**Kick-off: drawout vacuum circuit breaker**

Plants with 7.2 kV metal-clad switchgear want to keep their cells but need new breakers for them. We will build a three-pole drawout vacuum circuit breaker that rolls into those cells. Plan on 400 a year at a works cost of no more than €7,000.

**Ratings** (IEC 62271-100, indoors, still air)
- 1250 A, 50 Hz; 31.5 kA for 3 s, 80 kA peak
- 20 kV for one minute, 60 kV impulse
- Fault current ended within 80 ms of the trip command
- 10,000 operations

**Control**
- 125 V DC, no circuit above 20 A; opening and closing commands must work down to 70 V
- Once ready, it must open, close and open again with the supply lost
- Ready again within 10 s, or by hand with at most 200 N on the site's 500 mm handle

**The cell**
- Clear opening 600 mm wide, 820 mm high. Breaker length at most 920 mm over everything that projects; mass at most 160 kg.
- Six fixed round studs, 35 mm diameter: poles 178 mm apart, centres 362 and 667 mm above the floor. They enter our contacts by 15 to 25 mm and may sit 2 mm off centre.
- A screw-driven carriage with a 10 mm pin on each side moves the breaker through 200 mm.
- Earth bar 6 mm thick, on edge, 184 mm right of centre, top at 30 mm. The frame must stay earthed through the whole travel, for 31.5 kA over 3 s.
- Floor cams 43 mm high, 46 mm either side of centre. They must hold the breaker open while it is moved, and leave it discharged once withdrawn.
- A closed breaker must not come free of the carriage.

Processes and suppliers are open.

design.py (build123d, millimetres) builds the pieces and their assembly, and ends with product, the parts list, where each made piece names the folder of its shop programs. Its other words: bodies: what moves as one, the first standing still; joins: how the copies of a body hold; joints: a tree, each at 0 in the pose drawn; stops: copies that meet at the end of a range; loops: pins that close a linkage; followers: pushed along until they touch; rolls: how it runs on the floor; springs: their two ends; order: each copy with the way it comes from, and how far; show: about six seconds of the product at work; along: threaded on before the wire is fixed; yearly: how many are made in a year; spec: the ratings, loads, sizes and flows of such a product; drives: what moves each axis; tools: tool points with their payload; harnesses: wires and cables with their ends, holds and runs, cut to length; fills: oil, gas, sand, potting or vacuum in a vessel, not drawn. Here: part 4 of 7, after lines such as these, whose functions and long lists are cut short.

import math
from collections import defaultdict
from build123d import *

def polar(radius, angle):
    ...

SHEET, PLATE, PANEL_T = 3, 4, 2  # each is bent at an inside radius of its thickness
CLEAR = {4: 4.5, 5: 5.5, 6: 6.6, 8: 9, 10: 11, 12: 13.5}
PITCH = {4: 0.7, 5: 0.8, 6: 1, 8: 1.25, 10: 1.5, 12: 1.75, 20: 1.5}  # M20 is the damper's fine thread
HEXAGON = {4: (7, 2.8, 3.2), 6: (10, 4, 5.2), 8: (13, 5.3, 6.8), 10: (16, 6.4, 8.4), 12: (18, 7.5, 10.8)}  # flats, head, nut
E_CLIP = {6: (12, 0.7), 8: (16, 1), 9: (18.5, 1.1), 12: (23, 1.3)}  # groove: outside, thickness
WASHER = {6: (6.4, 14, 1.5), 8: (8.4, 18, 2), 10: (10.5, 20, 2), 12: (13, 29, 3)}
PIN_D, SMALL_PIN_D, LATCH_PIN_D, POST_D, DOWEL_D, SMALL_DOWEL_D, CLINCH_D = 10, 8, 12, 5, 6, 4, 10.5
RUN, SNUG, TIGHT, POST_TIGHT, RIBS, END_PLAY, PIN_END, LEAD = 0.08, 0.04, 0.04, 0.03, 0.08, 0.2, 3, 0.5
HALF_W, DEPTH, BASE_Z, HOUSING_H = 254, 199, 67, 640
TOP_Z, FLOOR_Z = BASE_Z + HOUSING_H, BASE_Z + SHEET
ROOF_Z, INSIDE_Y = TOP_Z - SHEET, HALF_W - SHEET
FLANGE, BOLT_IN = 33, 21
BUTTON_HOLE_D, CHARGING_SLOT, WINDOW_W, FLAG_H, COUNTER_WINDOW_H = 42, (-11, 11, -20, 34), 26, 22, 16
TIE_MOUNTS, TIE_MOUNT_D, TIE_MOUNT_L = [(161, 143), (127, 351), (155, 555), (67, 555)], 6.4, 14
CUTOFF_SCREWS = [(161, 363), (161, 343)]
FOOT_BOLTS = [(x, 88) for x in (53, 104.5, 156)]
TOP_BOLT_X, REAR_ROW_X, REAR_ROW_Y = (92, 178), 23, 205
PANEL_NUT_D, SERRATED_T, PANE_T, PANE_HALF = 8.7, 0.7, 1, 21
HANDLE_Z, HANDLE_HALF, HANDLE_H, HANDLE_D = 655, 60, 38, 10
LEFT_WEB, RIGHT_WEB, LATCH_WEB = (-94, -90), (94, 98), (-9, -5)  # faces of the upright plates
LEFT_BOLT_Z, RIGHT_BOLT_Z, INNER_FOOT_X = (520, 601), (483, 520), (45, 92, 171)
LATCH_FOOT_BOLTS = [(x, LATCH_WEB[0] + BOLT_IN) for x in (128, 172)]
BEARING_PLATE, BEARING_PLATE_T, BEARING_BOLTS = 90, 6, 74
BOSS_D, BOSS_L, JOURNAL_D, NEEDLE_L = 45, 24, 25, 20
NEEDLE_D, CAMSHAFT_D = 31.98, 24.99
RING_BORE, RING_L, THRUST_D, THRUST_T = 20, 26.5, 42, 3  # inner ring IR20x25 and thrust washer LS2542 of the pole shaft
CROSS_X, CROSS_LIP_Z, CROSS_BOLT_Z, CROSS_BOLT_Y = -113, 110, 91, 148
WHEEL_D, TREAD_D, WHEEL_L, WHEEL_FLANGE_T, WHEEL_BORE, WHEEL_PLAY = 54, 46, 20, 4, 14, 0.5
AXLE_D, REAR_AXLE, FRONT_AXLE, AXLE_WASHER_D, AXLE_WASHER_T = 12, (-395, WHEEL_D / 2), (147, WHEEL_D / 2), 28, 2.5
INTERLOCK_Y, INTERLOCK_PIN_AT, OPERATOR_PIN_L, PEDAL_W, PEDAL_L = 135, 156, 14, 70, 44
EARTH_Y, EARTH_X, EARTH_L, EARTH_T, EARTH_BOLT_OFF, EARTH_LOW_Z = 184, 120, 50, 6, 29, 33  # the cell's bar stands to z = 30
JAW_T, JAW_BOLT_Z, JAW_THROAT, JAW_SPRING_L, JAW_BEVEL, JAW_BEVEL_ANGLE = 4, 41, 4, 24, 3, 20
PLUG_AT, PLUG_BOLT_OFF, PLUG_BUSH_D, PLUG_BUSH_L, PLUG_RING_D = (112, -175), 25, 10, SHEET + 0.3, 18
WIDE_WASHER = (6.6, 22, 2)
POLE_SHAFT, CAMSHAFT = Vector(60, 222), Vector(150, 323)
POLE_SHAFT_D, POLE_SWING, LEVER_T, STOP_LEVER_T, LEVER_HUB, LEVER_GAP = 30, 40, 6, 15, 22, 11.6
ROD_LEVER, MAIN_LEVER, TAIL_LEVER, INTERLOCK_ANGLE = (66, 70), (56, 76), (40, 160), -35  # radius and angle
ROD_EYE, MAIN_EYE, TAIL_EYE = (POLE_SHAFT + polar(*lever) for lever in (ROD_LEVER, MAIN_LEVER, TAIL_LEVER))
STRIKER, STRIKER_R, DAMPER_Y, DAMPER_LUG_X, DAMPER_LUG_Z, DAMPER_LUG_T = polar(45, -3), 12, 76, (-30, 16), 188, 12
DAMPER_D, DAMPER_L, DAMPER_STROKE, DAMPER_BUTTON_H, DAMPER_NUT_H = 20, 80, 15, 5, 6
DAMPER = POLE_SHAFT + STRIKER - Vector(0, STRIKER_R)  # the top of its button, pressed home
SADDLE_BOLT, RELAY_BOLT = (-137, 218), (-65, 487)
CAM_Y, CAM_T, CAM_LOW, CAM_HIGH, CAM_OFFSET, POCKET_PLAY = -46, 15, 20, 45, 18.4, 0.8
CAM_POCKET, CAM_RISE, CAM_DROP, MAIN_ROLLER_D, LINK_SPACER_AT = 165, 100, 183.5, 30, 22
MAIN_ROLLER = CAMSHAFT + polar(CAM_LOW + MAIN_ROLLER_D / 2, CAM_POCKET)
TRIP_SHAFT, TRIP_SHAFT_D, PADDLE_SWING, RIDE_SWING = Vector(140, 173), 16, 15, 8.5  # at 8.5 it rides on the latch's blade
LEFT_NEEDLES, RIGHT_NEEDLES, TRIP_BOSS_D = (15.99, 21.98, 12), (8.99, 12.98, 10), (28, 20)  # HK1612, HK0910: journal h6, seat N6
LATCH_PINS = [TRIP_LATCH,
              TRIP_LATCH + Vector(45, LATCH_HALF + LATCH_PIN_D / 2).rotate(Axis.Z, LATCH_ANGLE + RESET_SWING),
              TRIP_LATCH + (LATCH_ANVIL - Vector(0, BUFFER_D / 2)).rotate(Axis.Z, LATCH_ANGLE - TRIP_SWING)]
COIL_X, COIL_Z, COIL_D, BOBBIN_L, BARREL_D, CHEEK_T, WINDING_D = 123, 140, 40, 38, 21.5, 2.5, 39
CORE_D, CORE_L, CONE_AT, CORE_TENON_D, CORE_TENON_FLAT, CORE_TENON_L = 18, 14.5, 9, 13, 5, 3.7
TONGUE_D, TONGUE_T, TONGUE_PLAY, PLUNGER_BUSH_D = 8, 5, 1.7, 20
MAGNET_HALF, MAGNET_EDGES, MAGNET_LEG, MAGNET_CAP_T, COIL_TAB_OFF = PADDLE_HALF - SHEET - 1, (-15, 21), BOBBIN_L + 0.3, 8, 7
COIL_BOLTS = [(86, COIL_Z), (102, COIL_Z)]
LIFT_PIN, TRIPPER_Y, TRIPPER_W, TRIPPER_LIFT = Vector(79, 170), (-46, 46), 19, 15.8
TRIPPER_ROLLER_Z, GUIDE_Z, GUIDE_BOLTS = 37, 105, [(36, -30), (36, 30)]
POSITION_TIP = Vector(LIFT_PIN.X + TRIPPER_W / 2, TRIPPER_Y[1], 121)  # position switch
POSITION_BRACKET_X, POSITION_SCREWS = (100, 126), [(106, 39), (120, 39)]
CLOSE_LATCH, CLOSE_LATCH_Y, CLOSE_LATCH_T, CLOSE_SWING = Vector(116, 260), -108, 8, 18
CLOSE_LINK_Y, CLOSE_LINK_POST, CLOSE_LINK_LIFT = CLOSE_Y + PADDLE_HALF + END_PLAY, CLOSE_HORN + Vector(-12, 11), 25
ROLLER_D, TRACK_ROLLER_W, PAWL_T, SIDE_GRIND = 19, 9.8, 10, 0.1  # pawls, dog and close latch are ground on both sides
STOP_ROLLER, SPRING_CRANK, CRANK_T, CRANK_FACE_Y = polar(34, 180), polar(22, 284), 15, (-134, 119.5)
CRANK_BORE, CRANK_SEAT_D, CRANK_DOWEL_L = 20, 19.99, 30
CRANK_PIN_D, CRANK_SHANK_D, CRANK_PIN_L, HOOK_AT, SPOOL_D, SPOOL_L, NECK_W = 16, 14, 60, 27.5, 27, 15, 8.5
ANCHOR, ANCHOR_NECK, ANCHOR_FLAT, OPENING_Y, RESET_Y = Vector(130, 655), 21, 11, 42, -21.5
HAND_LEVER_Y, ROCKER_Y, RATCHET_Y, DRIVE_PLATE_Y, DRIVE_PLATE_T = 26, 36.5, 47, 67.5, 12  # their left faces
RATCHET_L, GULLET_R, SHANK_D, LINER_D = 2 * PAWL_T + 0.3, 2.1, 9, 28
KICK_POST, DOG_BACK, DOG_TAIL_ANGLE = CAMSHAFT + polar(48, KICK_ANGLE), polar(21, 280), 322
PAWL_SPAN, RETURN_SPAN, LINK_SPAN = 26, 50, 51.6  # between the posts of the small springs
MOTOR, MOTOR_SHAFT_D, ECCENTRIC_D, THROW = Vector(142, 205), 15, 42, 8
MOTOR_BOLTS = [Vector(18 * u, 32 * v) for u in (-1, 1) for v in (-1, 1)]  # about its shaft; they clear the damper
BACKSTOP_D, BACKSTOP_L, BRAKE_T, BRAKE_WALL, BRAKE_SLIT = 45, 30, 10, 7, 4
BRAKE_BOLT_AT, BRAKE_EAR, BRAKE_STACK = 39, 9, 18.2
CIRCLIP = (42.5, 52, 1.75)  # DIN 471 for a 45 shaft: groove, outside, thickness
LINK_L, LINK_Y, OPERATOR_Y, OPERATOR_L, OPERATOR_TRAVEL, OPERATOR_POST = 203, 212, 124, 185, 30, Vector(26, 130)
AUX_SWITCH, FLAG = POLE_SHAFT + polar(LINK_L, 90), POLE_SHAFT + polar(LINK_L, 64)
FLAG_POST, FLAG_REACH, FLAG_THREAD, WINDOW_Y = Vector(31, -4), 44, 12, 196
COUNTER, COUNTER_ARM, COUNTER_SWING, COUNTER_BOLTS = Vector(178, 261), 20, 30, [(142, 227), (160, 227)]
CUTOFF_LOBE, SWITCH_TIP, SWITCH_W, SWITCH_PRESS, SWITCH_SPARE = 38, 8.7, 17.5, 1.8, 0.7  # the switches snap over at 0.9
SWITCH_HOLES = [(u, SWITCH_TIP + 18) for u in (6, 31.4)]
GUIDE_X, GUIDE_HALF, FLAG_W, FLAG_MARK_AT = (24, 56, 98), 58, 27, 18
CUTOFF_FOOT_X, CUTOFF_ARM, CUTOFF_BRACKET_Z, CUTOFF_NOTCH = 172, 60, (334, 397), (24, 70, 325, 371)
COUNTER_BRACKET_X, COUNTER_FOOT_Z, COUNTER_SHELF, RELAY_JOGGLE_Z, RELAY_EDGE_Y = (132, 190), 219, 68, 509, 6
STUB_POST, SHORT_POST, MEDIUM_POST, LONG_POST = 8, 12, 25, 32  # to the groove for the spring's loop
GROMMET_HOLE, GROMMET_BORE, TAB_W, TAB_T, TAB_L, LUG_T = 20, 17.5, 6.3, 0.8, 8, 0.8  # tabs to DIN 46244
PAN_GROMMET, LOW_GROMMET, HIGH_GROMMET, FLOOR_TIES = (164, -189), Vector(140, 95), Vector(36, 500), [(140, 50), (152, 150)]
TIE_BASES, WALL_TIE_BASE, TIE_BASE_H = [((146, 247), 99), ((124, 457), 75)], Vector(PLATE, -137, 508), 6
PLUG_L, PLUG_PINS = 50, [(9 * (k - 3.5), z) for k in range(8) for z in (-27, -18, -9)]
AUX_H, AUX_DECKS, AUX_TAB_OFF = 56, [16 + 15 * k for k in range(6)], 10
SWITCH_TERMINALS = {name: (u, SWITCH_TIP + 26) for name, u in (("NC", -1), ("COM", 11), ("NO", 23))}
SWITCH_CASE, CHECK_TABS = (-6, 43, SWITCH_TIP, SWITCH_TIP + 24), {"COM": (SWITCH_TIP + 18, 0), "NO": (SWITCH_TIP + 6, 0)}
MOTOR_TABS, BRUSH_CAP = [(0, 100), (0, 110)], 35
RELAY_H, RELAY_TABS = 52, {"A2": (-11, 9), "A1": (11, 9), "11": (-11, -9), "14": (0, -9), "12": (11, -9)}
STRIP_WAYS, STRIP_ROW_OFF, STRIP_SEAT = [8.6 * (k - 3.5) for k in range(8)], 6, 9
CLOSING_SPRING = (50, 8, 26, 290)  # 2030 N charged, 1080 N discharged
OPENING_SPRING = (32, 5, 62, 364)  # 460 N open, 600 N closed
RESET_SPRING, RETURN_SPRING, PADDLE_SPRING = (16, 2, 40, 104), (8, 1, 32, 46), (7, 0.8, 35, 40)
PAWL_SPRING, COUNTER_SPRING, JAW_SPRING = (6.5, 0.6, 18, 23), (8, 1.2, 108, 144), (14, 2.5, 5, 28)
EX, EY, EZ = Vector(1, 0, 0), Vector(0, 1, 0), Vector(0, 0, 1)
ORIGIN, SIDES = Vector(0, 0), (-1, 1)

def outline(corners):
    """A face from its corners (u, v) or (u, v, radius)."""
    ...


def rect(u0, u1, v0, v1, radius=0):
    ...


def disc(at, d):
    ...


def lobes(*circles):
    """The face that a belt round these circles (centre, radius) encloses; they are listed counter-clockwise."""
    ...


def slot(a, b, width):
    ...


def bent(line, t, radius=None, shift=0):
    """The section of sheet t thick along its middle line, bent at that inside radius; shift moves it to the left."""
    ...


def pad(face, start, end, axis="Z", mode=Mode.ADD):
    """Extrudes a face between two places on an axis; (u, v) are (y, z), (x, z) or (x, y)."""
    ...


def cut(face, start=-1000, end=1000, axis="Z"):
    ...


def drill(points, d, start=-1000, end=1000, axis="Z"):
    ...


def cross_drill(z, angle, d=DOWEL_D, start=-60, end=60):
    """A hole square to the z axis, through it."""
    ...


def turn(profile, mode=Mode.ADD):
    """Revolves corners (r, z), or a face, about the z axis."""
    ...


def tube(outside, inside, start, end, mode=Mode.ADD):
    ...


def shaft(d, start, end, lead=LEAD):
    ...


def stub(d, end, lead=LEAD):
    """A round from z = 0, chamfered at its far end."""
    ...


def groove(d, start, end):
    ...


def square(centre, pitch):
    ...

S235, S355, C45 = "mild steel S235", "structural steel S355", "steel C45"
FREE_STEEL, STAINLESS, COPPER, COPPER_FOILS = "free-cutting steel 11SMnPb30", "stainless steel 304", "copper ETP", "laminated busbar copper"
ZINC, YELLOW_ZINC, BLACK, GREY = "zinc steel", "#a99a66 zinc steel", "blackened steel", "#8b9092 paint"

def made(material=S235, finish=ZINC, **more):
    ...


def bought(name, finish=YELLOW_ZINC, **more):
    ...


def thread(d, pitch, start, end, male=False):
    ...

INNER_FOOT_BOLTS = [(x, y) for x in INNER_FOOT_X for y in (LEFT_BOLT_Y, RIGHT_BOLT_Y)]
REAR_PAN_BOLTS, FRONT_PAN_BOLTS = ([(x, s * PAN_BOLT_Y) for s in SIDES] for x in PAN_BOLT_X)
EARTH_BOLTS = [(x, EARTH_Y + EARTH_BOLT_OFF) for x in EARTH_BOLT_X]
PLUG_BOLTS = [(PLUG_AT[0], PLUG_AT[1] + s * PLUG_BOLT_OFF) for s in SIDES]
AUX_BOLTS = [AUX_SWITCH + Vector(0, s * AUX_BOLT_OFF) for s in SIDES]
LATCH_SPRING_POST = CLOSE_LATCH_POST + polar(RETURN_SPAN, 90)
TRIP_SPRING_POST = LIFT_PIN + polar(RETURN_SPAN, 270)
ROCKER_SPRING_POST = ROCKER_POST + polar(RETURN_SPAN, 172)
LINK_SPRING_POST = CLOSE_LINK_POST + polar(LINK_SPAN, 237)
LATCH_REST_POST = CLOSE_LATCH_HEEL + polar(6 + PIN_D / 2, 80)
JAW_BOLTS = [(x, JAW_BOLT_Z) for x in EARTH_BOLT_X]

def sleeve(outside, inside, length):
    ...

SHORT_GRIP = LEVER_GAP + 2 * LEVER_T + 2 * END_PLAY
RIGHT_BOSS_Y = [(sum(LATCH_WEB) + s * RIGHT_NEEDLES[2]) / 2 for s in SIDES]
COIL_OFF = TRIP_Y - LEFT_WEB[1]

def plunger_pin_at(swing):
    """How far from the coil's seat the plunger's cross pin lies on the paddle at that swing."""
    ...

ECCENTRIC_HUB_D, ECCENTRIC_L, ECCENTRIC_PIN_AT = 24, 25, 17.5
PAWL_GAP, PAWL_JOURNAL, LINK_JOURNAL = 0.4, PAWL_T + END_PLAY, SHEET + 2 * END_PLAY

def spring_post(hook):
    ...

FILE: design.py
@made(FREE_STEEL)
def make_short_post():
    return spring_post(SHORT_POST)


@made(FREE_STEEL)
def make_medium_post():
    return spring_post(MEDIUM_POST)


def frame_post(length, fit, t=PLATE):
    shaft(PIN_D, 0, length)
    shaft(SMALL_PIN_D + fit, -t, 1)


@made(S355)
def make_long_post():
    """Fillet welded all round to its plate."""
    with BuildPart() as post:
        frame_post(LONG_POST + 4, -RUN)
    return post.part


@made(S355)
def make_operator_pin():
    """Welded into the cell switch operator: one works the cell's switches, the other blocks the cell latch."""
    with BuildPart() as post:
        frame_post(OPERATOR_PIN_L, -RUN, SHEET)
    return post.part


@made(C45)
def make_spring_anchor():
    with BuildPart() as post:
        frame_post(LONG_POST + 7, TIGHT)
        groove(POST_D, LONG_POST - 4.5, LONG_POST + 4.5)
    return post.part


@made(C45)
def make_rest_post():
    with BuildPart() as post:
        frame_post(LEFT_WEB[0] - CLOSE_LATCH_Y + CLOSE_LATCH_T, TIGHT)
    return post.part


def tension_spring(sizes, length):
    outside, wire, *_ = sizes
    mean = outside - wire
    with BuildPart() as coiled:
        tube(outside, mean - wire, 0, length)
        for z, inward in ((0, 1), (length, -1)):
            cut(rect(-mean / 2, mean / 2, z - mean, z + mean), axis="Y")
            pad(rect(-mean / 2, mean / 2, z, z + inward * wire / 2), -wire / 3, wire / 3, "Y")
    return coiled.part


@made("spring steel", "black paint")
def make_closing_spring():
    return tension_spring(CLOSING_SPRING, SPRING_L["Closing spring"])


@made("spring steel", "black paint")
def make_opening_spring():
    return tension_spring(OPENING_SPRING, SPRING_L["Opening spring"])


@made("spring steel")
def make_reset_spring():
    return tension_spring(RESET_SPRING, SPRING_L["Reset spring"])


@made("spring steel")
def make_return_spring():
    return tension_spring(RETURN_SPRING, SPRING_L["Return spring"])


@made("spring steel")
def make_paddle_spring():
    return tension_spring(PADDLE_SPRING, SPRING_L["Paddle spring"])


@made("spring steel")
def make_pawl_spring():
    return tension_spring(PAWL_SPRING, SPRING_L["Pawl spring"])


@made("spring steel")
def make_counter_spring():
    """The flag draws it 11 further than the counter's arm goes: 1 N when open, 8 N when closed."""
    return tension_spring(COUNTER_SPRING, SPRING_L["Counter spring"])


COUNTER_PEG = COUNTER - Vector(COUNTER_ARM, 0)
SPRING_L = {"Closing spring": round((ANCHOR - CAMSHAFT - SPRING_CRANK).length + ANCHOR_NECK + CLOSING_SPRING[1] + 0.2, 1),
            "Opening spring": round((ANCHOR - TAIL_EYE).length + 19.2, 1),
            "Reset spring": round((LATCH_PINS[1] - MAIN_ROLLER).length + 10.2, 1),
            "Return spring": RETURN_SPAN + 6.1,
            "Paddle spring": RETURN_SPAN + 5.9,
            "Pawl spring": PAWL_SPAN + 4.4,
            "Counter spring": round((FLAG + FLAG_POST - COUNTER_PEG).length + 5, 1)}

# ---------------------------------------------------------------- indicators and brackets
@made(S235, "white paint")
def make_contact_flag():
    """Two faces: a round hole shows in the window when open, a slot when closed."""
    section = bent([(0, SHEET / 2), (FLAG_REACH, SHEET / 2), (FLAG_REACH, FLAG_W)], SHEET)
    with BuildPart() as open_face:
        pad(section, -FLAG_H / 2, FLAG_H / 2, "Y")
        drill([(0, FLAG_MARK_AT)], 10, axis="X")
    with BuildPart() as closed_face:
        pad(section, -FLAG_H / 2, FLAG_H / 2, "Y")
        cut(slot((-5, FLAG_MARK_AT), (5, FLAG_MARK_AT), 4), axis="X")
    with BuildPart() as flag:
        add(open_face.part)
        add(closed_face.part, rotation=(0, 0, -POLE_SWING))
        pad(lobes((ORIGIN, 14), (polar(*TAIL_LEVER), 9)), 0, SHEET)
        drill([ORIGIN], SMALL_PIN_D)
        drill([polar(*TAIL_LEVER)], SHANK_D)
        drill([FLAG_POST], POST_D)
    return flag.part


CUTOFF_TIP = Vector(CAMSHAFT.X, CRANK_FACE_Y[0] - CRANK_PIN_L - SHEET / 2, CAMSHAFT.Y + CUTOFF_LOBE)


@made()
def make_cutoff_bracket():
    """Its foot lies on y = 0, the left side sheet."""
    middle, arm = SHEET / 2, CUTOFF_TIP.X - SWITCH_W / 2 - SHEET / 2
    with BuildPart() as bracket:
        pad(bent([(CUTOFF_FOOT_X, middle), (arm, middle), (arm, CUTOFF_ARM)], SHEET), *CUTOFF_BRACKET_Z)
        cut(rect(*CUTOFF_NOTCH, 4), axis="X")
        drill(CUTOFF_SCREWS, 6, axis="Y")  # M6
        drill([(CUTOFF_TIP.Y + INSIDE_Y - u, CUTOFF_TIP.Z + v) for u, v in SWITCH_HOLES], 4, axis="X")  # M4
    return bracket.part


@made()
def make_position_bracket():
    wall, foot, top = POSITION_TIP.Y + (SWITCH_W + SHEET) / 2, FLOOR_Z + SHEET / 2, POSITION_TIP.Z + SWITCH_HOLES[1][0] + 8
    with BuildPart() as bracket:
        pad(bent([(POSITION_SCREWS[0][1] - 9, foot), (wall, foot), (wall, top)], SHEET), *POSITION_BRACKET_X, "X")
        drill(POSITION_SCREWS, 5)  # M5
        drill([(POSITION_TIP.X + v, POSITION_TIP.Z + u) for u, v in SWITCH_HOLES], 4, axis="Y")  # M4
    return bracket.part


COUNTER_SEAT_Z, COUNTER_SCREW_X = COUNTER.Y - 13, (-12, 4)


@made()
def make_counter_bracket():
    """Its foot lies on y = 0, the right side sheet."""
    middle, shelf = -SHEET / 2, COUNTER_SEAT_Z - SHEET / 2
    with BuildPart() as bracket:
        pad(bent([(middle, COUNTER_FOOT_Z), (middle, shelf), (-COUNTER_SHELF, shelf)], SHEET), *COUNTER_BRACKET_X, "X")
        drill(COUNTER_BOLTS, 5, axis="Y")  # M5
        drill([(COUNTER.X + x, WINDOW_Y - INSIDE_Y) for x in COUNTER_SCREW_X], CLEAR[4])
    return bracket.part


RELAY_X, RELAY_AT, RELAY_HOLE_OFF, STRIP_AT, STRIP_HOLE_OFF = 26, (-42, 605), 26, (-42, 535), 40


@made()
def make_relay_bracket():
    foot, face = PLATE + SHEET / 2, RELAY_X - SHEET / 2
    with BuildPart() as bracket:
        pad(bent([(foot, RELAY_BOLT[1] - 14), (foot, RELAY_JOGGLE_Z), (face, RELAY_JOGGLE_Z), (face, RELAY_AT[1] + 20)], SHEET),
            LEFT_WEB[1] + 0.5, RELAY_EDGE_Y, "Y")
        drill([RELAY_BOLT], CLEAR[8], axis="X")
        drill([(y + s * off, z) for (y, z), off in ((RELAY_AT, RELAY_HOLE_OFF), (STRIP_AT, STRIP_HOLE_OFF)) for s in SIDES],
              4, axis="X")  # M4
    return bracket.part


# ---------------------------------------------------------------- bought units
GEARMOTOR = "brushed gear motor 125 V DC 300 W short-time, 720 rpm, 4 N m, shaft 15"
AUXILIARY = "rotary auxiliary switch 4a 2b, 125 V DC 10 A, with crank"
LIMIT = "plunger snap switch 125 V DC 10 A, changeover, magnetic blow-out"
TABBED_LIMIT = "plunger snap switch 125 V DC 10 A, normally open, magnetic blow-out, 6.3 tabs at its end"
SHOCK_ABSORBER = "hydraulic shock absorber M20x1.5, stroke 15, 59 J, with built-in stop"
STROKE_COUNTER = "mechanical stroke counter, 5 digits, arm sprung back with 0.04 to 0.09 N m"


def tab(at, face, axis="Z"):
    pad(Pos(*at) * rect(-TAB_W / 2, TAB_W / 2, -TAB_T / 2, TAB_T / 2), face, face + TAB_L, axis)


def terminal_screw(at, d, seat, axis="Z"):
    """Its head stands off the seat by the thickness of a lug."""
    pad(disc(at, d), seat, seat + LUG_T, axis)
    pad(disc(at, 2 * d), seat + LUG_T, seat + LUG_T + 2.5, axis)
    cut(Pos(*at) * rect(-d - 0.1, d + 0.1, -0.4, 0.4), seat + LUG_T + 1.3, seat + LUG_T + 2.5, axis)


@bought(GEARMOTOR, "grey paint", material="steel", grams=2700,
        threads=[thread(6, 1, p, p + EZ * 12) for p in MOTOR_BOLTS])
def make_motor_case():
    with BuildPart() as case:
        pad(rect(-40, 40, -40, 40, 8), 0, 45)
        turn([(0, 45), (32, 45), (32, 122, 6), (12, 122), (12, 127, 2), (0, 127)])
        pad(disc(ORIGIN, 30), -SHEET, 0)
        pad(slot(*MOTOR_TABS, 11), 30, BRUSH_CAP, "Y")
        for at in MOTOR_TABS:
            tab(at, BRUSH_CAP, "Y")
        drill([ORIGIN], MOTOR_SHAFT_D + 0.05, -SHEET, 20)
        drill(MOTOR_BOLTS, 6, 0, 12)
    return case.part


@bought(GEARMOTOR, "steel", material="steel", grams=100)
def make_motor_shaft():
    end = RATCHET_Y - RIGHT_WEB[1]
    with BuildPart() as output:
        shaft(MOTOR_SHAFT_D, end, 19.9)
        cross_drill(end + ECCENTRIC_PIN_AT, 0)
    return output.part


AUX_L, AUX_CRANK_Z = 106, LINK_Y + LEFT_WEB[0]


@bought(AUXILIARY, "black plastic", material="bakelite", grams=520,
        threads=[thread(6, 1, p - AUX_SWITCH, p - AUX_SWITCH + EZ * 10) for p in AUX_BOLTS])
def make_auxiliary_switch():
    with BuildPart() as case:
        pad(rect(-20, 20, -AUX_H / 2, AUX_H / 2, 5), 0, AUX_L)
        for z in AUX_DECKS:
            pad(rect(-28, 28, -20, 20, 2), z - 6, z + 6)
            for side in SIDES:
                tab((side * AUX_TAB_OFF, z), AUX_H / 2, "Y")
        drill([ORIGIN], PIN_D + 0.05, AUX_L - 20, AUX_L)
        drill([p - AUX_SWITCH for p in AUX_BOLTS], 6, 0, 10)
    return case.part


@bought(AUXILIARY, ZINC, material="steel", grams=60)
def make_auxiliary_crank():
    with BuildPart() as crank:
        pad(disc(ORIGIN, PIN_D), AUX_L - 19.9, AUX_CRANK_Z)
        pad(lobes((ORIGIN, 10), ((TAIL_LEVER[0], 0), 8)), AUX_CRANK_Z - PLATE, AUX_CRANK_Z)
        for d, start, end in ((SMALL_PIN_D - RUN, 0, LINK_JOURNAL), (6, 0, LINK_JOURNAL + 1),
                              (SMALL_PIN_D - RUN, LINK_JOURNAL + 0.75, LINK_JOURNAL + PIN_END)):
            pad(disc((TAIL_LEVER[0], 0), d), AUX_CRANK_Z + start, AUX_CRANK_Z + end)
    return crank.part


def switch_case():
    pad(rect(*SWITCH_CASE, 2), -SWITCH_W / 2, SWITCH_W / 2)
    drill(SWITCH_HOLES, 4.2)
    drill([ORIGIN], 7.1, SWITCH_TIP, SWITCH_TIP + 12, "Y")


@bought(LIMIT, "black plastic", material="bakelite", grams=30)
def make_limit_switch():
    with BuildPart() as case:
        switch_case()
        for u, v in SWITCH_TERMINALS.values():
            pad(disc((u, 0), 9), SWITCH_CASE[3], v, "Y")
            terminal_screw((u, 0), 4, v, "Y")
    return case.part


@bought(LIMIT, "stainless steel", material="steel", grams=4)
def make_switch_plunger():
    with BuildPart() as plunger:
        turn([(0, 0), (3.5, 0, 3.4), (3.5, SWITCH_TIP + 11), (0, SWITCH_TIP + 11)])
    return plunger.part


@bought(TABBED_LIMIT, "black plastic", material="bakelite", grams=30)
def make_check_switch():
    """The latch check switch. Its tabs face the open front, from where the harness is pushed on."""
    with BuildPart() as case:
        switch_case()
        for at in CHECK_TABS.values():
            tab(at, SWITCH_CASE[1], "X")
    return case.part


@bought(TABBED_LIMIT, "stainless steel", material="steel", grams=4)
def make_check_plunger():
    return make_switch_plunger()


@bought(SHOCK_ABSORBER, BLACK, material="steel", grams=130,
        threads=[thread(DAMPER_D, PITCH[DAMPER_D], ORIGIN, EZ * (10 - DAMPER_L), True)])
def make_damper():
    with BuildPart() as case:
        shaft(DAMPER_D, -DAMPER_L, 0)
        drill([ORIGIN], 6.05, -3 * DAMPER_STROKE, 0)
        for side in SIDES:  # 17 across flats
            cut(rect(-DAMPER_D, DAMPER_D, side * 8.5, side * DAMPER_D), -DAMPER_L, 10 - DAMPER_L)
    return case.part


@bought(SHOCK_ABSORBER, "steel", material="steel", grams=15)
def make_damper_rod():
    with BuildPart() as rod:
        stub(17, DAMPER_BUTTON_H)
        stub(6, 1 - 3 * DAMPER_STROKE)
    return rod.part


@bought(STROKE_COUNTER, "grey plastic", material="zinc", grams=90,
        threads=[thread(4, 0.7, (x, 13, 0), (x, 6, 0)) for x in COUNTER_SCREW_X])
def make_counter():
    with BuildPart() as case:
        pad(rect(-18, 18, -13, 13, 3), -15, 15)
        cut(rect(17, 18, -4, 4), -11, 11)
        drill([ORIGIN], 4.05, 5, 15)
        drill([(x, 0) for x in COUNTER_SCREW_X], 4, 6, 13, "Y")
    return case.part


COUNTER_SPRING_Y = LINK_Y - SHEET + SHORT_POST


@bought(STROKE_COUNTER, ZINC, material="steel", grams=5.5)
def make_counter_arm():
    hook, peg = COUNTER_SPRING_Y - WINDOW_Y, (-COUNTER_ARM, 0)
    with BuildPart() as arm:
        pad(disc(ORIGIN, 4), 5.1, 20)
        pad(slot(ORIGIN, peg, 8), 18, 20)
        pad(disc(peg, 4), 20, hook + 1)
        pad(disc(peg, 6), hook + 1, hook + 2)
    return arm.part


@bought("anti-pump relay, coil 125 V DC 2 W, changeover 10 A, flange mount", "grey plastic", material="PC", grams=90)
def make_relay():
    with BuildPart() as relay:
        pad(rect(-32, 32, -18, 18, 3), 0, SHEET)
        pad(rect(-19, 19, -18, 18, 2), 0, RELAY_H)
        for at in RELAY_TABS.values():
            tab(at, RELAY_H)
        drill([(s * RELAY_HOLE_OFF, 0) for s in SIDES], CLEAR[4])
    return relay.part


@bought("barrier terminal strip, 8 ways, 300 V 20 A, 1-3, 4-5 and 6-7 bridged", "black plastic", material="bakelite", grams=60)
def make_terminal_strip():
    with BuildPart() as strip:
        pad(rect(-45, 45, -12, 12, 2), 0, SHEET)
        pad(rect(-35, 35, -12, 12), 0, 16)
        for u in STRIP_WAYS:
            cut(rect(u - 3.7, u + 3.7, -12, 12), STRIP_SEAT, 16)
            for side in SIDES:
                terminal_screw((u, side * STRIP_ROW_OFF), 3, STRIP_SEAT)
        drill([(s * STRIP_HOLE_OFF, 0) for s in SIDES], CLEAR[4])
    return strip.part


@bought("drawout control plug, 24 poles, 600 V 20 A, with guide funnels", "black plastic", material="PBT-GF30", grams=300,
        threads=[thread(6, 1, (0, s * PLUG_BOLT_OFF, 0), (0, s * PLUG_BOLT_OFF, -12)) for s in SIDES])
def make_control_plug():
    """It makes as the breaker is racked home; in the test position the cell's half is drawn forward on its slide to meet it."""
    with BuildPart() as plug:
        pad(rect(-PLUG_L / 2, PLUG_L / 2, -49, 49, 1), -36, 0)
        for side in SIDES:  # sockets toward the cell, spring clamps toward the front
            drill(PLUG_PINS, 4, side * 10, side * PLUG_L / 2, "X")
        with Locations(*(Plane((-PLUG_L / 2, side * 41, -18), z_dir=-EX) for side in SIDES)):  # for the cell's guide pins
            CounterSinkHole(4, 7, 40, 60)
        drill([(0, s * PLUG_BOLT_OFF) for s in SIDES], 6, -12, 0)
    return plug.part


@bought("bow handle, steel, 10 round, 120 between its M5 threads", BLACK, material="steel", grams=100,
        threads=[thread(5, 0.8, (s * HANDLE_HALF, 0, 0), (s * HANDLE_HALF, 0, 10)) for s in SIDES])
def make_handle():
    top = HANDLE_H - HANDLE_D / 2
    with BuildPart() as bow:
        with BuildLine(Plane.XZ):
            FilletPolyline((-HANDLE_HALF, 0), (-HANDLE_HALF, top), (HANDLE_HALF, top), (HANDLE_HALF, 0), radius=15)
        with BuildSketch(Plane((-HANDLE_HALF, 0, 0))):
            Circle(HANDLE_D / 2)
        sweep()
        drill([(s * HANDLE_HALF, 0) for s in SIDES], 5, 0, 10)
    return bow.part


@bought("push-in cable tie mount, nylon, for a 6.4 hole", "white plastic", material="PA6", grams=1)
def make_tie_mount():
    """The window lets its barbs give, and takes the tie."""
    peg, barb = TIE_MOUNT_D / 2 - 0.05, -SHEET - 0.05
    with BuildPart() as mount:
        turn([(0, -TIE_MOUNT_L), (peg, -TIE_MOUNT_L, 1), (peg, barb - 3), (peg + 0.5, barb), (peg, barb), (peg, 0), (5.3, 0),
              (5.3, 1.5, 1.2), (0, 1.5)])
        cut(rect(-2, 2, 2 - TIE_MOUNT_L, 0), axis="X")
    return mount.part


@bought("adhesive cable tie base, nylon, 20 x 20", "white plastic", material="PA6", grams=1)
def make_tie_base():
    with BuildPart() as base:
        pad(rect(-10, 10, -10, 10, 2), 0, 2)
        pad(rect(-4, 4, -3, 3, 1), 2, TIE_BASE_H)
        cut(rect(-2.5, 2.5, 2, TIE_BASE_H - 1.5), axis="Y")
    return base.part


def grommet(t):
    """Its head lies under z = 0; four fingers snap over the far side of the sheet."""
    inside, neck, head, barb = GROMMET_BORE / 2, GROMMET_HOLE / 2 - 0.05, GROMMET_HOLE / 2 + 2, t + 0.05
    with BuildPart() as ring:
        turn([(inside, -2, 1.5), (head, -2, 1), (head, 0), (neck, 0), (neck, barb), (neck + 0.45, barb), (neck - 0.3, barb + 3),
              (inside, barb + 3, 0.6)])
        for angle in (45, 135):
            cut(Rot(0, 0, angle) * rect(-head, head, -0.75, 0.75), 0, barb + 3)
    return ring.part


@bought("snap-in nylon cable grommet for a 20 hole in 3 mm sheet", "black plastic", material="PA6", grams=1)
def make_sheet_grommet():
    return grommet(SHEET)


@bought("snap-in nylon cable grommet for a 20 hole in 4 mm plate", "black plastic", material="PA6", grams=1)
def make_plate_grommet():
    return grommet(PLATE)


@bought("drawn cup needle bearing HK2520, 25 x 32 x 20", "steel", material="steel", grams=33)
def make_needle_bearing():
    return sleeve(NEEDLE_D + 2 * TIGHT, JOURNAL_D + SNUG, NEEDLE_L)


@bought("drawn cup needle bearing HK1612, 16 x 22 x 12", "steel", material="steel", grams=12)
def make_left_trip_bearing():
    return sleeve(LEFT_NEEDLES[1] + TIGHT, LEFT_NEEDLES[0] + SNUG, LEFT_NEEDLES[2])


@bought("drawn cup needle bearing HK0910, 9 x 13 x 10", "steel", material="steel", grams=4)
def make_right_trip_bearing():
    return sleeve(RIGHT_NEEDLES[1] + TIGHT, RIGHT_NEEDLES[0] + SNUG, RIGHT_NEEDLES[2])


@bought("drawn cup roller clutch with needle bearings HFL2530, 25 x 32 x 30, 66 N m", "steel", material="steel", grams=66)
def make_roller_clutch():
    return sleeve(NEEDLE_D + 2 * TIGHT, JOURNAL_D + SNUG, BACKSTOP_L)


@bought("wrapped plain bush ISO 3547, steel backed, PTFE lined, 18 x 20 x 8", "bronze", material="steel", grams=4)
def make_plunger_bush():
    return sleeve(PLUNGER_BUSH_D + 2 * TIGHT, CORE_D, MAGNET_CAP_T)


@bought("wrapped plain bush ISO 3547, steel backed, PTFE lined, 25 x 28 x 10", "bronze", material="steel", grams=9)
def make_plain_bush():
    return sleeve(LINER_D + 2 * TIGHT, JOURNAL_D + SNUG, PAWL_T)


@bought("wrapped plain bush ISO 3547, steel backed, PTFE lined, 12 x 14 x 20", "bronze", material="steel", grams=6)
def make_wheel_bush():
    return sleeve(WHEEL_BORE + 2 * TIGHT, AXLE_D, WHEEL_L)


@bought("needle bearing inner ring IR20x25x26.5", "steel", material="steel", grams=36)
def make_inner_ring():
    return sleeve(JOURNAL_D, RING_BORE, RING_L)


@bought("hardened thrust washer LS2542, 25 x 42 x 3", "steel", material="steel", grams=21)
def make_thrust_washer():
    return sleeve(THRUST_D, JOURNAL_D + 0.1, THRUST_T)


@bought("yoke track roller NATR10, 10 x 30 x 15", "steel", material="steel", grams=64)
def make_main_roller():
    return sleeve(MAIN_ROLLER_D, PIN_D, CAM_T)


@bought("needle support roller RSTO6, 10 x 19 x 9.8", "steel", material="steel", grams=13)
def make_track_roller():
    return sleeve(ROLLER_D, PIN_D, TRACK_ROLLER_W)


# ---------------------------------------------------------------- fasteners
def hexagon(flats, start, end):
    corner = flats / math.sqrt(3)
    lead = 0.8 * (corner - flats / 2)
    pad(outline([polar(corner, 60 * k) for k in range(6)]), start, end)
    turn([(flats / 2 + 0.05, end), (flats, end), (flats, end - lead), (corner + 0.05, end - lead)], Mode.SUBTRACT)


def shank(d, length):
    turn([(0, -length), (d / 2 - 0.6, -length), (d / 2, 0.6 - length), (d / 2, 0), (0, 0)])


def hex_bolt(d, length):
    with BuildPart() as bolt:
        hexagon(HEXAGON[d][0], 0, HEXAGON[d][1])
        shank(d, length)
    return bolt.part


def hex_nut(d):
    with BuildPart() as nut:
        hexagon(HEXAGON[d][0], 0, HEXAGON[d][2])
        drill([ORIGIN], d)
    return nut.part


def pan_screw(d, length):
    head, height = {4: (8, 3.1), 5: (9.5, 3.7), 6: (12, 4.6)}[d]
    with BuildPart() as screw:
        turn([(0, 0), (head / 2, 0), (head / 2, height, 0.55 * height), (0, height)])
        shank(d, length)
        for angle in (0, 90):
            cut(Rot(0, 0, angle) * rect(-d / 2, d / 2, -d / 10, d / 10), height / 2, height)
    return screw.part


def washer(d):
    return sleeve(WASHER[d][1], WASHER[d][0], WASHER[d][2])


def e_clip(size):
    """Its mouth opens toward -x."""
    outside, t = E_CLIP[size]
    with BuildPart() as clip:
        tube(outside, size, 0, t)
        cut(rect(-outside, 0, -0.42 * size, 0.42 * size))
    return clip.part


@bought("slotted hexagon screw M8x20 with captive washer, 8.8", material="steel", grams=14,
        threads=[thread(8, 1.25, (0, 0, 0), (0, 0, -20), True)])
def make_tie_screw():
    with BuildPart() as screw:
        hexagon(11, 1.6, 6.8)
        pad(disc(ORIGIN, 18), 0, 1.6)
        shank(8, 20)
        cut(rect(-8, 8, -0.8, 0.8), 4.5, 7)
    return screw.part


@bought("square push-on clip for a 6 mm shaft", BLACK, material="spring steel", grams=3)
def make_square_clip():
    with BuildPart() as clip:
        pad(rect(-13.5, 13.5, -13.5, 13.5, 1), 0, 0.6)
        drill([ORIGIN], 6)
        for side in SIDES:
            cut(rect(-8, 8, side * 3.6, side * 4))
    return clip.part


def split_washer(size):
    """Pinching its ears has closed its legs, toward -x, round a groove of that size."""
    t = E_CLIP[size][1]
    with BuildPart() as clip:
        pad(disc(ORIGIN, size + 5), 0, t)
        pad(rect(-1.4 * size, 0, -size / 2, size / 2, 2), 0, t)
        for side in SIDES:
            pad(lobes(((0, side * size / 2), 2.4), ((size, side * 0.8 * size), 1.2)), 0, t)
        drill([ORIGIN], size)
        cut(rect(-2 * size, 0, -0.5, 0.5))
    return clip.part


@bought("X-washer retaining clip for a 10 mm pin with an 8 mm groove", ZINC, material="steel", grams=1, flexible=True)
def make_split_washer():
    return split_washer(8)


@bought("X-washer retaining clip for a 12 mm pin with a 9 mm groove", material="steel", grams=2, flexible=True)
def make_axle_clip():
    return split_washer(9)


@bought("ISO4017 M6x12")
def make_bolt_m6x12():
    return hex_bolt(6, 12)


@bought("ISO4017 M6x16")
def make_bolt_m6x16():
    return hex_bolt(6, 16)


@bought("ISO4017 M6x25")
def make_bolt_m6x25():
    return hex_bolt(6, 25)


@bought("ISO4017 M6x35")
def make_bolt_m6x35():
    return hex_bolt(6, 35)


@bought("ISO4017 M6x50")
def make_bolt_m6x50():
    return hex_bolt(6, 50)


@bought("ISO4017 M8x16")
def make_bolt_m8x16():
    return hex_bolt(8, 16)


@bought("ISO4017 M8x20")
def make_bolt_m8x20():
    return hex_bolt(8, 20)


@bought("ISO4017 M8x25")
def make_bolt_m8x25():
    return hex_bolt(8, 25)


@bought("ISO4017 M8x30")
def make_bolt_m8x30():
    return hex_bolt(8, 30)


@bought("ISO4017 M8x45")
def make_bolt_m8x45():
    return hex_bolt(8, 45)


@bought("ISO4017 M10x30")
def make_bolt_m10x30():
    return hex_bolt(10, 30)


@bought("ISO4017 M10x40")
def make_bolt_m10x40():
    return hex_bolt(10, 40)


@bought("ISO4017 M10x45")
def make_bolt_m10x45():
    return hex_bolt(10, 45)


@bought("ISO4017 M12x40")
def make_bolt_m12x40():
    return hex_bolt(12, 40)


@bought("ISO7045 M4x8")
def make_screw_m4x8():
    return pan_screw(4, 8)


@bought("ISO7045 M4x12")
def make_screw_m4x12():
    return pan_screw(4, 12)


@bought("ISO7045 M4x25")
def make_screw_m4x25():
    return pan_screw(4, 25)


@bought("ISO7045 M5x8")
def make_screw_m5x8():
    return pan_screw(5, 8)


@bought("ISO7045 M6x12")
def make_screw_m6x12():
    return pan_screw(6, 12)


@bought("ISO4032 M6")
def make_nut_m6():
    return hex_nut(6)


@bought("ISO7040 M6")
def make_lock_nut():
    with BuildPart() as nut:
        hexagon(HEXAGON[6][0], 0, HEXAGON[6][2])
        stub(9.4, 7, 0.7)
        drill([ORIGIN], 6)
    return nut.part


@bought("ISO4032 M8")
def make_nut_m8():
    return hex_nut(8)


@bought("ISO4032 M10")
def make_nut_m10():
    return hex_nut(10)


@bought("self-clinching nut M8 for a 10.5 hole, zinc plated", material="steel", grams=4,
        threads=[thread(8, 1.25, (0, 0, 5.5), (0, 0, -2.2))])
def make_clinch_nut():
    with BuildPart() as nut:
        tube(12.7, 8, 0, 5.5)
        tube(CLINCH_D + RIBS, 8, -2.2, 0)
    return nut.part


@bought("CLINCH M6")
def make_panel_nut():
    with BuildPart() as nut:
        tube(11, 6, 0, 4)
        tube(PANEL_NUT_D, 6, -0.9, 0)
    return nut.part


@bought("lock nut M20x1.5 for a shock absorber, 24 across flats", BLACK, material="steel", grams=10,
        threads=[thread(DAMPER_D, PITCH[DAMPER_D], ORIGIN, EZ * DAMPER_NUT_H)])
def make_damper_nut():
    with BuildPart() as nut:
        hexagon(24, 0, DAMPER_NUT_H)
        drill([ORIGIN], DAMPER_D)
    return nut.part


@bought("serrated lock washer DIN 6798 A for M6, pressed flat", material="spring steel", grams=0.4)
def make_serrated_washer():
    return sleeve(11, WASHER[6][0], SERRATED_T)


@bought("conical spring washer DIN 6796 for M6, pressed flat", material="spring steel", grams=1.5)
def make_washer_m6():
    return washer(6)


@bought("conical spring washer DIN 6796 for M8, pressed flat", material="spring steel", grams=3)
def make_washer_m8():
    return washer(8)


@bought("ISO7089 M10")
def make_washer_m10():
    return washer(10)


@bought("conical spring washer DIN 6796 for M12", material="spring steel", grams=12)
def make_washer_m12():
    return washer(12)


@bought("plain washer 13 x 28 x 2.5", material="steel", grams=9)
def make_axle_washer():
    return sleeve(AXLE_WASHER_D, AXLE_D + 1, AXLE_WASHER_T)


@bought("large plain washer ISO 7094 for M6, 6.6 x 22 x 2", material="steel", grams=5)
def make_wide_washer():
    return sleeve(WIDE_WASHER[1], WIDE_WASHER[0], WIDE_WASHER[2])


@bought("disc springs DIN 2093 A12.5, twelve nests of two, 20.4 free, pressed to 1.1 kN", BLACK, material="spring steel", grams=12)
def make_disc_springs():
    """Set to this height with a gauge; 0.1 of wear takes 4% off the force."""
    return sleeve(12.5, 6.2, BRAKE_STACK)


@bought("circlip DIN 471 for a 45 mm shaft", BLACK, material="spring steel", grams=8, flexible=True)
def make_circlip():
    inside, outside, t = CIRCLIP
    with BuildPart() as ring:
        tube(outside, inside, 0, t)
        cut(rect(-outside, 0, -2, 2))
        drill([(-(inside + outside) / 4, s * 4.5) for s in SIDES], 2.5)
    return ring.part


@bought("DIN6799 6")
def make_clip_e6():
    return e_clip(6)


@bought("DIN6799 8")
def make_clip_e8():
    return e_clip(8)


@bought("DIN6799 9")
def make_clip_e9():
    return e_clip(9)


@bought("DIN6799 12")
def make_clip_e12():
    return e_clip(12)


def spring_pin(d, length):
    """As it sits in its hole."""
    with BuildPart() as pin:
        shaft(d + RIBS, 0, length, 0.3)
        drill([ORIGIN], d / 2)
    return pin.part


@bought("coiled spring pin 4 x 20, heavy duty, ISO 8748", "steel", material="spring steel", grams=1.5)
def make_small_dowel():
    return spring_pin(SMALL_DOWEL_D, 20)


@bought("coiled spring pin 4 x 30, heavy duty, ISO 8748", "steel", material="spring steel", grams=2)
def make_crank_dowel():
    return spring_pin(SMALL_DOWEL_D, CRANK_DOWEL_L)


@bought("coiled spring pin 5 x 12, heavy duty, ISO 8748", "steel", material="spring steel", grams=1.5)
def make_latch_peg():
    return spring_pin(POST_D, 12)


@bought("coiled spring pin 6 x 24, heavy duty, ISO 8748", "steel", material="spring steel", grams=4)
def make_eccentric_pin():
    return spring_pin(DOWEL_D, 24)


@bought("coiled spring pin 6 x 40, heavy duty, ISO 8748", "steel", material="spring steel", grams=7)
def make_cross_pin():
    return spring_pin(DOWEL_D, 40)


# ---------------------------------------------------------------- fitting: places, joins and order
PLACES, BODIES, JOINS, SPRINGS = defaultdict(list), defaultdict(list, frame=[]), [], []


def put(name, place, body="frame", **joined):
    """Places one more copy and returns its name; press="Plate-1" joins it to that copy."""
    PLACES[name].append(place)
    copy = f"{name}-{len(PLACES[name])}"
    BODIES[body].append(copy)
    for how, others in joined.items():
        JOINS.extend([copy, other, how] for other in ([others] if isinstance(others, str) else others))
    return copy


def spot(point, y):
    return Vector(Vector(point).X, y, Vector(point).Y)


def toward(angle):
    return spot(polar(1, angle), 0)


def across(point, y, angle=0, way=-1):
    """Stands a piece up at (x, z): its z axis points to the left (way -1) or right, its x axis along the angle."""
    return Plane(spot(point, y), toward(angle), EY * way).location


def facing(at, out, x_way=None):
    return Plane(at, x_way or (EY if abs(out.X) > 0.5 else EX), out).location


def on_wall(points, x=0):
    return [Vector(x, y, z) for y, z in points]


def on_side(points, y):
    return [spot(p, y) for p in points]


def on_level(points, z):
    return [Vector(x, y, z) for x, y in points]


def row(name, points, out, body="frame", **joined):
    return [put(name, facing(p, out), body, **joined) for p in points]


def step(copies, way=None, travel=30):
    copies = [copies] if isinstance(copies, str) else list(copies)
    if way is None:
        return {"put": copies}
    if isinstance(way, list):
        return {"put": copies, "path": way}
    return {"put": copies, "from": way, "travel": travel}


def group(name, steps, way=None, travel=30):
    return [{"group": name, "steps": steps}, step("@" + name, way, travel)]


def bolt(kind, heads, out, grip=None, washers="", body="frame"):
    """Bolts whose heads bear at these points; with a grip, a nut behind it. washers: under "head", "nut" or both.
    Where there is no spring washer, the thread is set with medium thread locker."""
    d, length = map(int, kind.rpartition("M")[2].split("x"))
    steps, t = [], WASHER[d][2] if washers else 0
    if "head" in washers:
        steps.append(step(row(f"Washer M{d}", heads, out, body), out, 6))
    steps.append(step(row(kind, [p + out * (t * ("head" in washers)) for p in heads], out, body), out, length + 1))
    if grip:
        if "nut" in washers:
            steps.append(step(row(f"Washer M{d}", [p - out * grip for p in heads], -out, body), -out, length - grip))
        grip += t * ("nut" in washers)
        steps.append(step(row(f"Nut M{d}", [p - out * grip for p in heads], -out, body), -out, length - grip))
    return steps


def clinch(sheet, points, out):
    return step(row("Clinch nut", points, out, press=sheet), out, 5)


def clips(size, point, faces, body="frame", angle=90):
    """E-clips on the faces (y, way), pushed on from that angle."""
    return step([put(f"Clip E{size}", across(point, y, angle, way), body) for y, way in faces], toward(angle), size + 2)


def pin(name, point, y, grip, body, way=-EY, angle=90, size=8):
    """A pin about y that comes in from one side, and its two clips."""
    return [step(put(name, across(point, y, way=1), body), way, grip + 2 * PIN_END),
            clips(size, point, [(y + s * grip / 2, s) for s in SIDES], body, angle)]


def pressed(name, point, y, way, into, body="frame", travel=15):
    return step(put(name, across(point, y, way=way), body, press=into), EY * way, travel)


def spring(name, start, end, place, body=None):
    copy = put(name, place, body or start[0])
    SPRINGS.append({"copy": copy, "from": list(start), "to": list(end)})
    return copy


def hook(name, y, first, a, second, b, way, shift=0, body=None):
    """A tension spring whose loops lie round the pins at a and b; one that swings with neither counts with body"""
    along, half = (spot(b, y) - spot(a, y)).normalized(), SPRING_L[name] / 2
    middle = spot((a + b) / 2, y) + along * shift
    start, end = middle - along * half, middle + along * half
    return step(spring(name, (first, start), (second, end), facing(start, along, EY.cross(along)), body), way, 8)


def bearing_unit(name, centre, y, side):
    """Plate, boss and needle bearing, bolted to the face y of a wall."""
    face = y + side * BEARING_PLATE_T
    plate = put("Bearing plate", across(centre, face, way=side))
    boss = put("Bearing boss", across(centre, face, way=side), press=plate)
    needles = put("Needle bearing", across(centre, face - side * (BOSS_L - 1), way=side), press=boss)
    return [*group(name, [step(plate), step(boss, -EY * side, 10), step(needles, -EY * side, 25)], EY * side, 30),
            *bolt("Bolt M8x16", on_side(square(centre, BEARING_BOLTS), face), EY * side)]


def grommets(plate, web, points):
    return step([put("Plate grommet", across(p, web[0], way=1), snap=plate) for p in points], -EY, 12)


def trip_bearing(name, plate, face, way, left_end):
    """The boss is pressed that way into the plate's face, and the needle bearing into the boss."""
    boss = put(f"{name} trip boss", across(TRIP_SHAFT, face, way=way), press=plate)
    needles = put(f"{name} trip bearing", across(TRIP_SHAFT, left_end, way=1), press=boss)
    return [step(boss, EY * -way, 15), step(needles, EY * -way, 15)]


def inner_plate(name, web, rear_bolt_z, wire_holes, posts, lugs=(), more=()):
    """With its clinch nuts and grommets, its posts (kind, point, side, join), welded lugs (kind, place) and more steps."""
    plate, y = put(name, Pos(0, web[1])), web[1] - BOLT_IN
    inward, face = (EY, web[1]) if y < 0 else (-EY, web[0])
    return group(name.lower(), [step(plate), *(step(put(kind, place, weld=plate), inward) for kind, place in lugs),
                                *(step(put(kind, across(point, web[side > 0], way=side), **{how: plate}), EY * side, 20)
                                  for kind, point, side, how in posts),
                                clinch(plate, on_level([(x, y) for x in INNER_FOOT_X], FLOOR_Z + PLATE), EZ),
                                clinch(plate, on_level([(x, y) for x in TOP_BOLT_X], ROOF_Z - PLATE), -EZ),
                                clinch(plate, on_wall([(y, z) for z in rear_bolt_z], 2 * PLATE), EX),
                                clinch(plate, on_side(square(CAMSHAFT, BEARING_BOLTS), face), inward),
                                *more, grommets(plate, web, wire_holes)], EZ, 100)


def earth_contact():
    """Each of the long bolts carries a spring, which presses both jaws onto the tongue and the cell's bar."""
    outside = EARTH_T / 2 + JAW_T
    seat, top = EARTH_Y - outside, EARTH_Y - outside - JAW_SPRING_L
    return [step(put("Earth tongue", Pos()), -EZ), *bolt("Bolt M8x20", on_level(EARTH_BOLTS, FLOOR_Z), EZ, SHEET + EARTH_T, "nut"),
            *(step(put("Earth jaw", across((EARTH_X, 0), EARTH_Y, 90 + 90 * s, s)), EY * s, 10) for s in SIDES),
            *bolt("Bolt M6x50", on_side(JAW_BOLTS, EARTH_Y + outside), EY),
            *(step(row(name, on_side(JAW_BOLTS, y), -EY), -EY, 40)
              for name, y in (("Jaw spring", seat), ("Wide washer", top), ("Lock nut", top - WIDE_WASHER[2])))]

def control_plug():
    seat = FLOOR_Z - PLUG_BUSH_L
    return [step(put("Control plug", Pos(*PLUG_AT, seat)), -EZ), step(row("Plug ring", on_level(PLUG_BOLTS, BASE_Z), EZ), EZ, 10),
            step(row("Plug bush", on_level(PLUG_BOLTS, seat), EZ), EZ, 10),
            step(row("Wide washer", on_level(PLUG_BOLTS, FLOOR_Z), EZ), EZ, 10),
            *bolt("Bolt M6x16", on_level(PLUG_BOLTS, FLOOR_Z + WIDE_WASHER[2]), EZ)]


def fit_inner_frame():
    pan, guide = put("Bottom pan", Pos(0, 0, BASE_Z)), put("Tripper guide", Pos(0, 0, FLOOR_Z))
    latch = put("Latch plate", Pos(0, LATCH_WEB[0]))
    axle, trippers = (LIFT_PIN.X, TRIPPER_ROLLER_Z), list(zip(TRIPPER_Y, ("close tripper", "trip tripper")))
    steps = [step(pan), *(clinch(pan, on_side(FOOT_BOLTS, s * (INSIDE_Y - SHEET)), EY * -s) for s in SIDES),
             clinch(pan, on_wall([(s * CROSS_BOLT_Y, CROSS_BOLT_Z) for s in SIDES], PLATE + SHEET), EX),
             *earth_contact(), *control_plug(),
             *bolt("Bolt M8x16", on_level(REAR_PAN_BOLTS, FLOOR_Z), EZ),
             step([put("Floor tripper", across(axle, y), body) for y, body in trippers], EZ, 50),
             *group("tripper guide", [step(guide), clinch(guide, on_level(GUIDE_BOLTS, FLOOR_Z + SHEET), EZ)], EZ, 100),
             *inner_plate("Left inner plate", LEFT_WEB, LEFT_BOLT_Z, [LOW_GROMMET, HIGH_GROMMET],
                          [("Spring anchor", LATCH_SPRING_POST, -1, "press"), ("Latch stud", CLOSE_LATCH, -1, "press"),
                           ("Rest post", LATCH_REST_POST, -1, "press")],
                          more=[pressed("Stub post", LINK_SPRING_POST, CLOSE_LINK_Y + 2 * STUB_POST, -1, "Left inner plate-1"),
                                *trip_bearing("Left", "Left inner plate-1", LEFT_WEB[1], -1, LEFT_WEB[0])]),
             step(row("Washer M8", [spot(CLOSE_LATCH, LEFT_WEB[1])], EY), EY, 15),
             step(row("Nut M8", [spot(CLOSE_LATCH, LEFT_WEB[1] + WASHER[8][2])], EY), EY, 15),
             *inner_plate("Right inner plate", RIGHT_WEB, RIGHT_BOLT_Z, [LOW_GROMMET],
                          [("Long post", KICK_POST, -1, "weld"), ("Long post", OPERATOR_POST, 1, "weld"),
                           ("Spring anchor", ROCKER_SPRING_POST, -1, "press")], [("Damper lug", Pos(DAMPER.X, DAMPER_Y, DAMPER_LUG_Z))]),
             *group("latch plate", [step(latch), clinch(latch, on_level(LATCH_FOOT_BOLTS, FLOOR_Z + PLATE), EZ),
                                    *trip_bearing("Right", latch, LATCH_WEB[0], 1, RIGHT_BOSS_Y[0]), grommets(latch, LATCH_WEB, [LOW_GROMMET]),
                                    step(put("Steady bush", across(CAMSHAFT, LATCH_WEB[0], way=1), press=latch), -EY, 15),
                                    pressed("Spring anchor", TRIP_SPRING_POST, LATCH_WEB[1], 1, latch)], EZ, 100),
             *bolt("Bolt M8x16", on_level(GUIDE_BOLTS + INNER_FOOT_BOLTS + LATCH_FOOT_BOLTS, BASE_Z), -EZ),
             *bearing_unit("left cam bearing", CAMSHAFT, LEFT_WEB[0], -1)]
    for y, body in trippers:
        steps += [step([put("Roller", across(axle, y + s * (SHEET + PAWL_T + 0.5) / 2), body) for s in SIDES], -EX),
                  *pin("Short pin", axle, y, SHORT_GRIP, body, angle=0)]
    return steps


def coil_unit(name, y, side, way, travel):
    bracket = put("Coil bracket", Pos(COIL_X, y - side * COIL_OFF, COIL_Z) * Rot(90 - 90 * side, 0, 0))
    seat = facing(Vector(COIL_X, y, COIL_Z), EX)
    frame = put("Magnet frame", seat, weld=bracket)
    cap = put("Magnet cap", seat * Pos(0, 0, MAGNET_LEG), weld=frame)
    bobbin = put("Coil bobbin", seat)
    winding = put("Coil winding", seat, glue=bobbin)  # wound tight and bonded by its varnish
    tabs = [put("Coil tab", seat * Pos(s * COIL_TAB_OFF, 0), glue=bobbin, solder=winding) for s in SIDES]
    nuts = [step(row("Panel nut", on_side(COIL_BOLTS, LEFT_WEB[1] + SHEET), EY, press=bracket), EY, 5)] if side > 0 else []
    return group(f"{name} magnet", [step(bracket), step(frame, EX), step(cap, EX), *nuts,
                                    step(put("Plunger bush", seat * Pos(0, 0, MAGNET_LEG), press=cap), EX, 10),
                                    *group(f"{name} coil", [step(bobbin), {"put": [winding], "in_place": "wound"}, step(tabs, -EX, 15)], -EZ, 45),
                                    step(put("Coil core", seat), EX, 55),
                                    *bolt("Bolt M6x12", [Vector(COIL_X - PLATE - SHEET, y, COIL_Z)], -EX),
                                    step(put("Coil plunger", seat, f"{name} plunger"), EX, 40)], way, travel)


def plunger_pin(name, n, y):
    place = facing(Vector(COIL_X + plunger_pin_at(0), y - 10, COIL_Z), EY)
    return step(put("Small dowel", place, f"{name} plunger", press=f"Coil plunger-{n}"), [EY * -15, EX * 40])
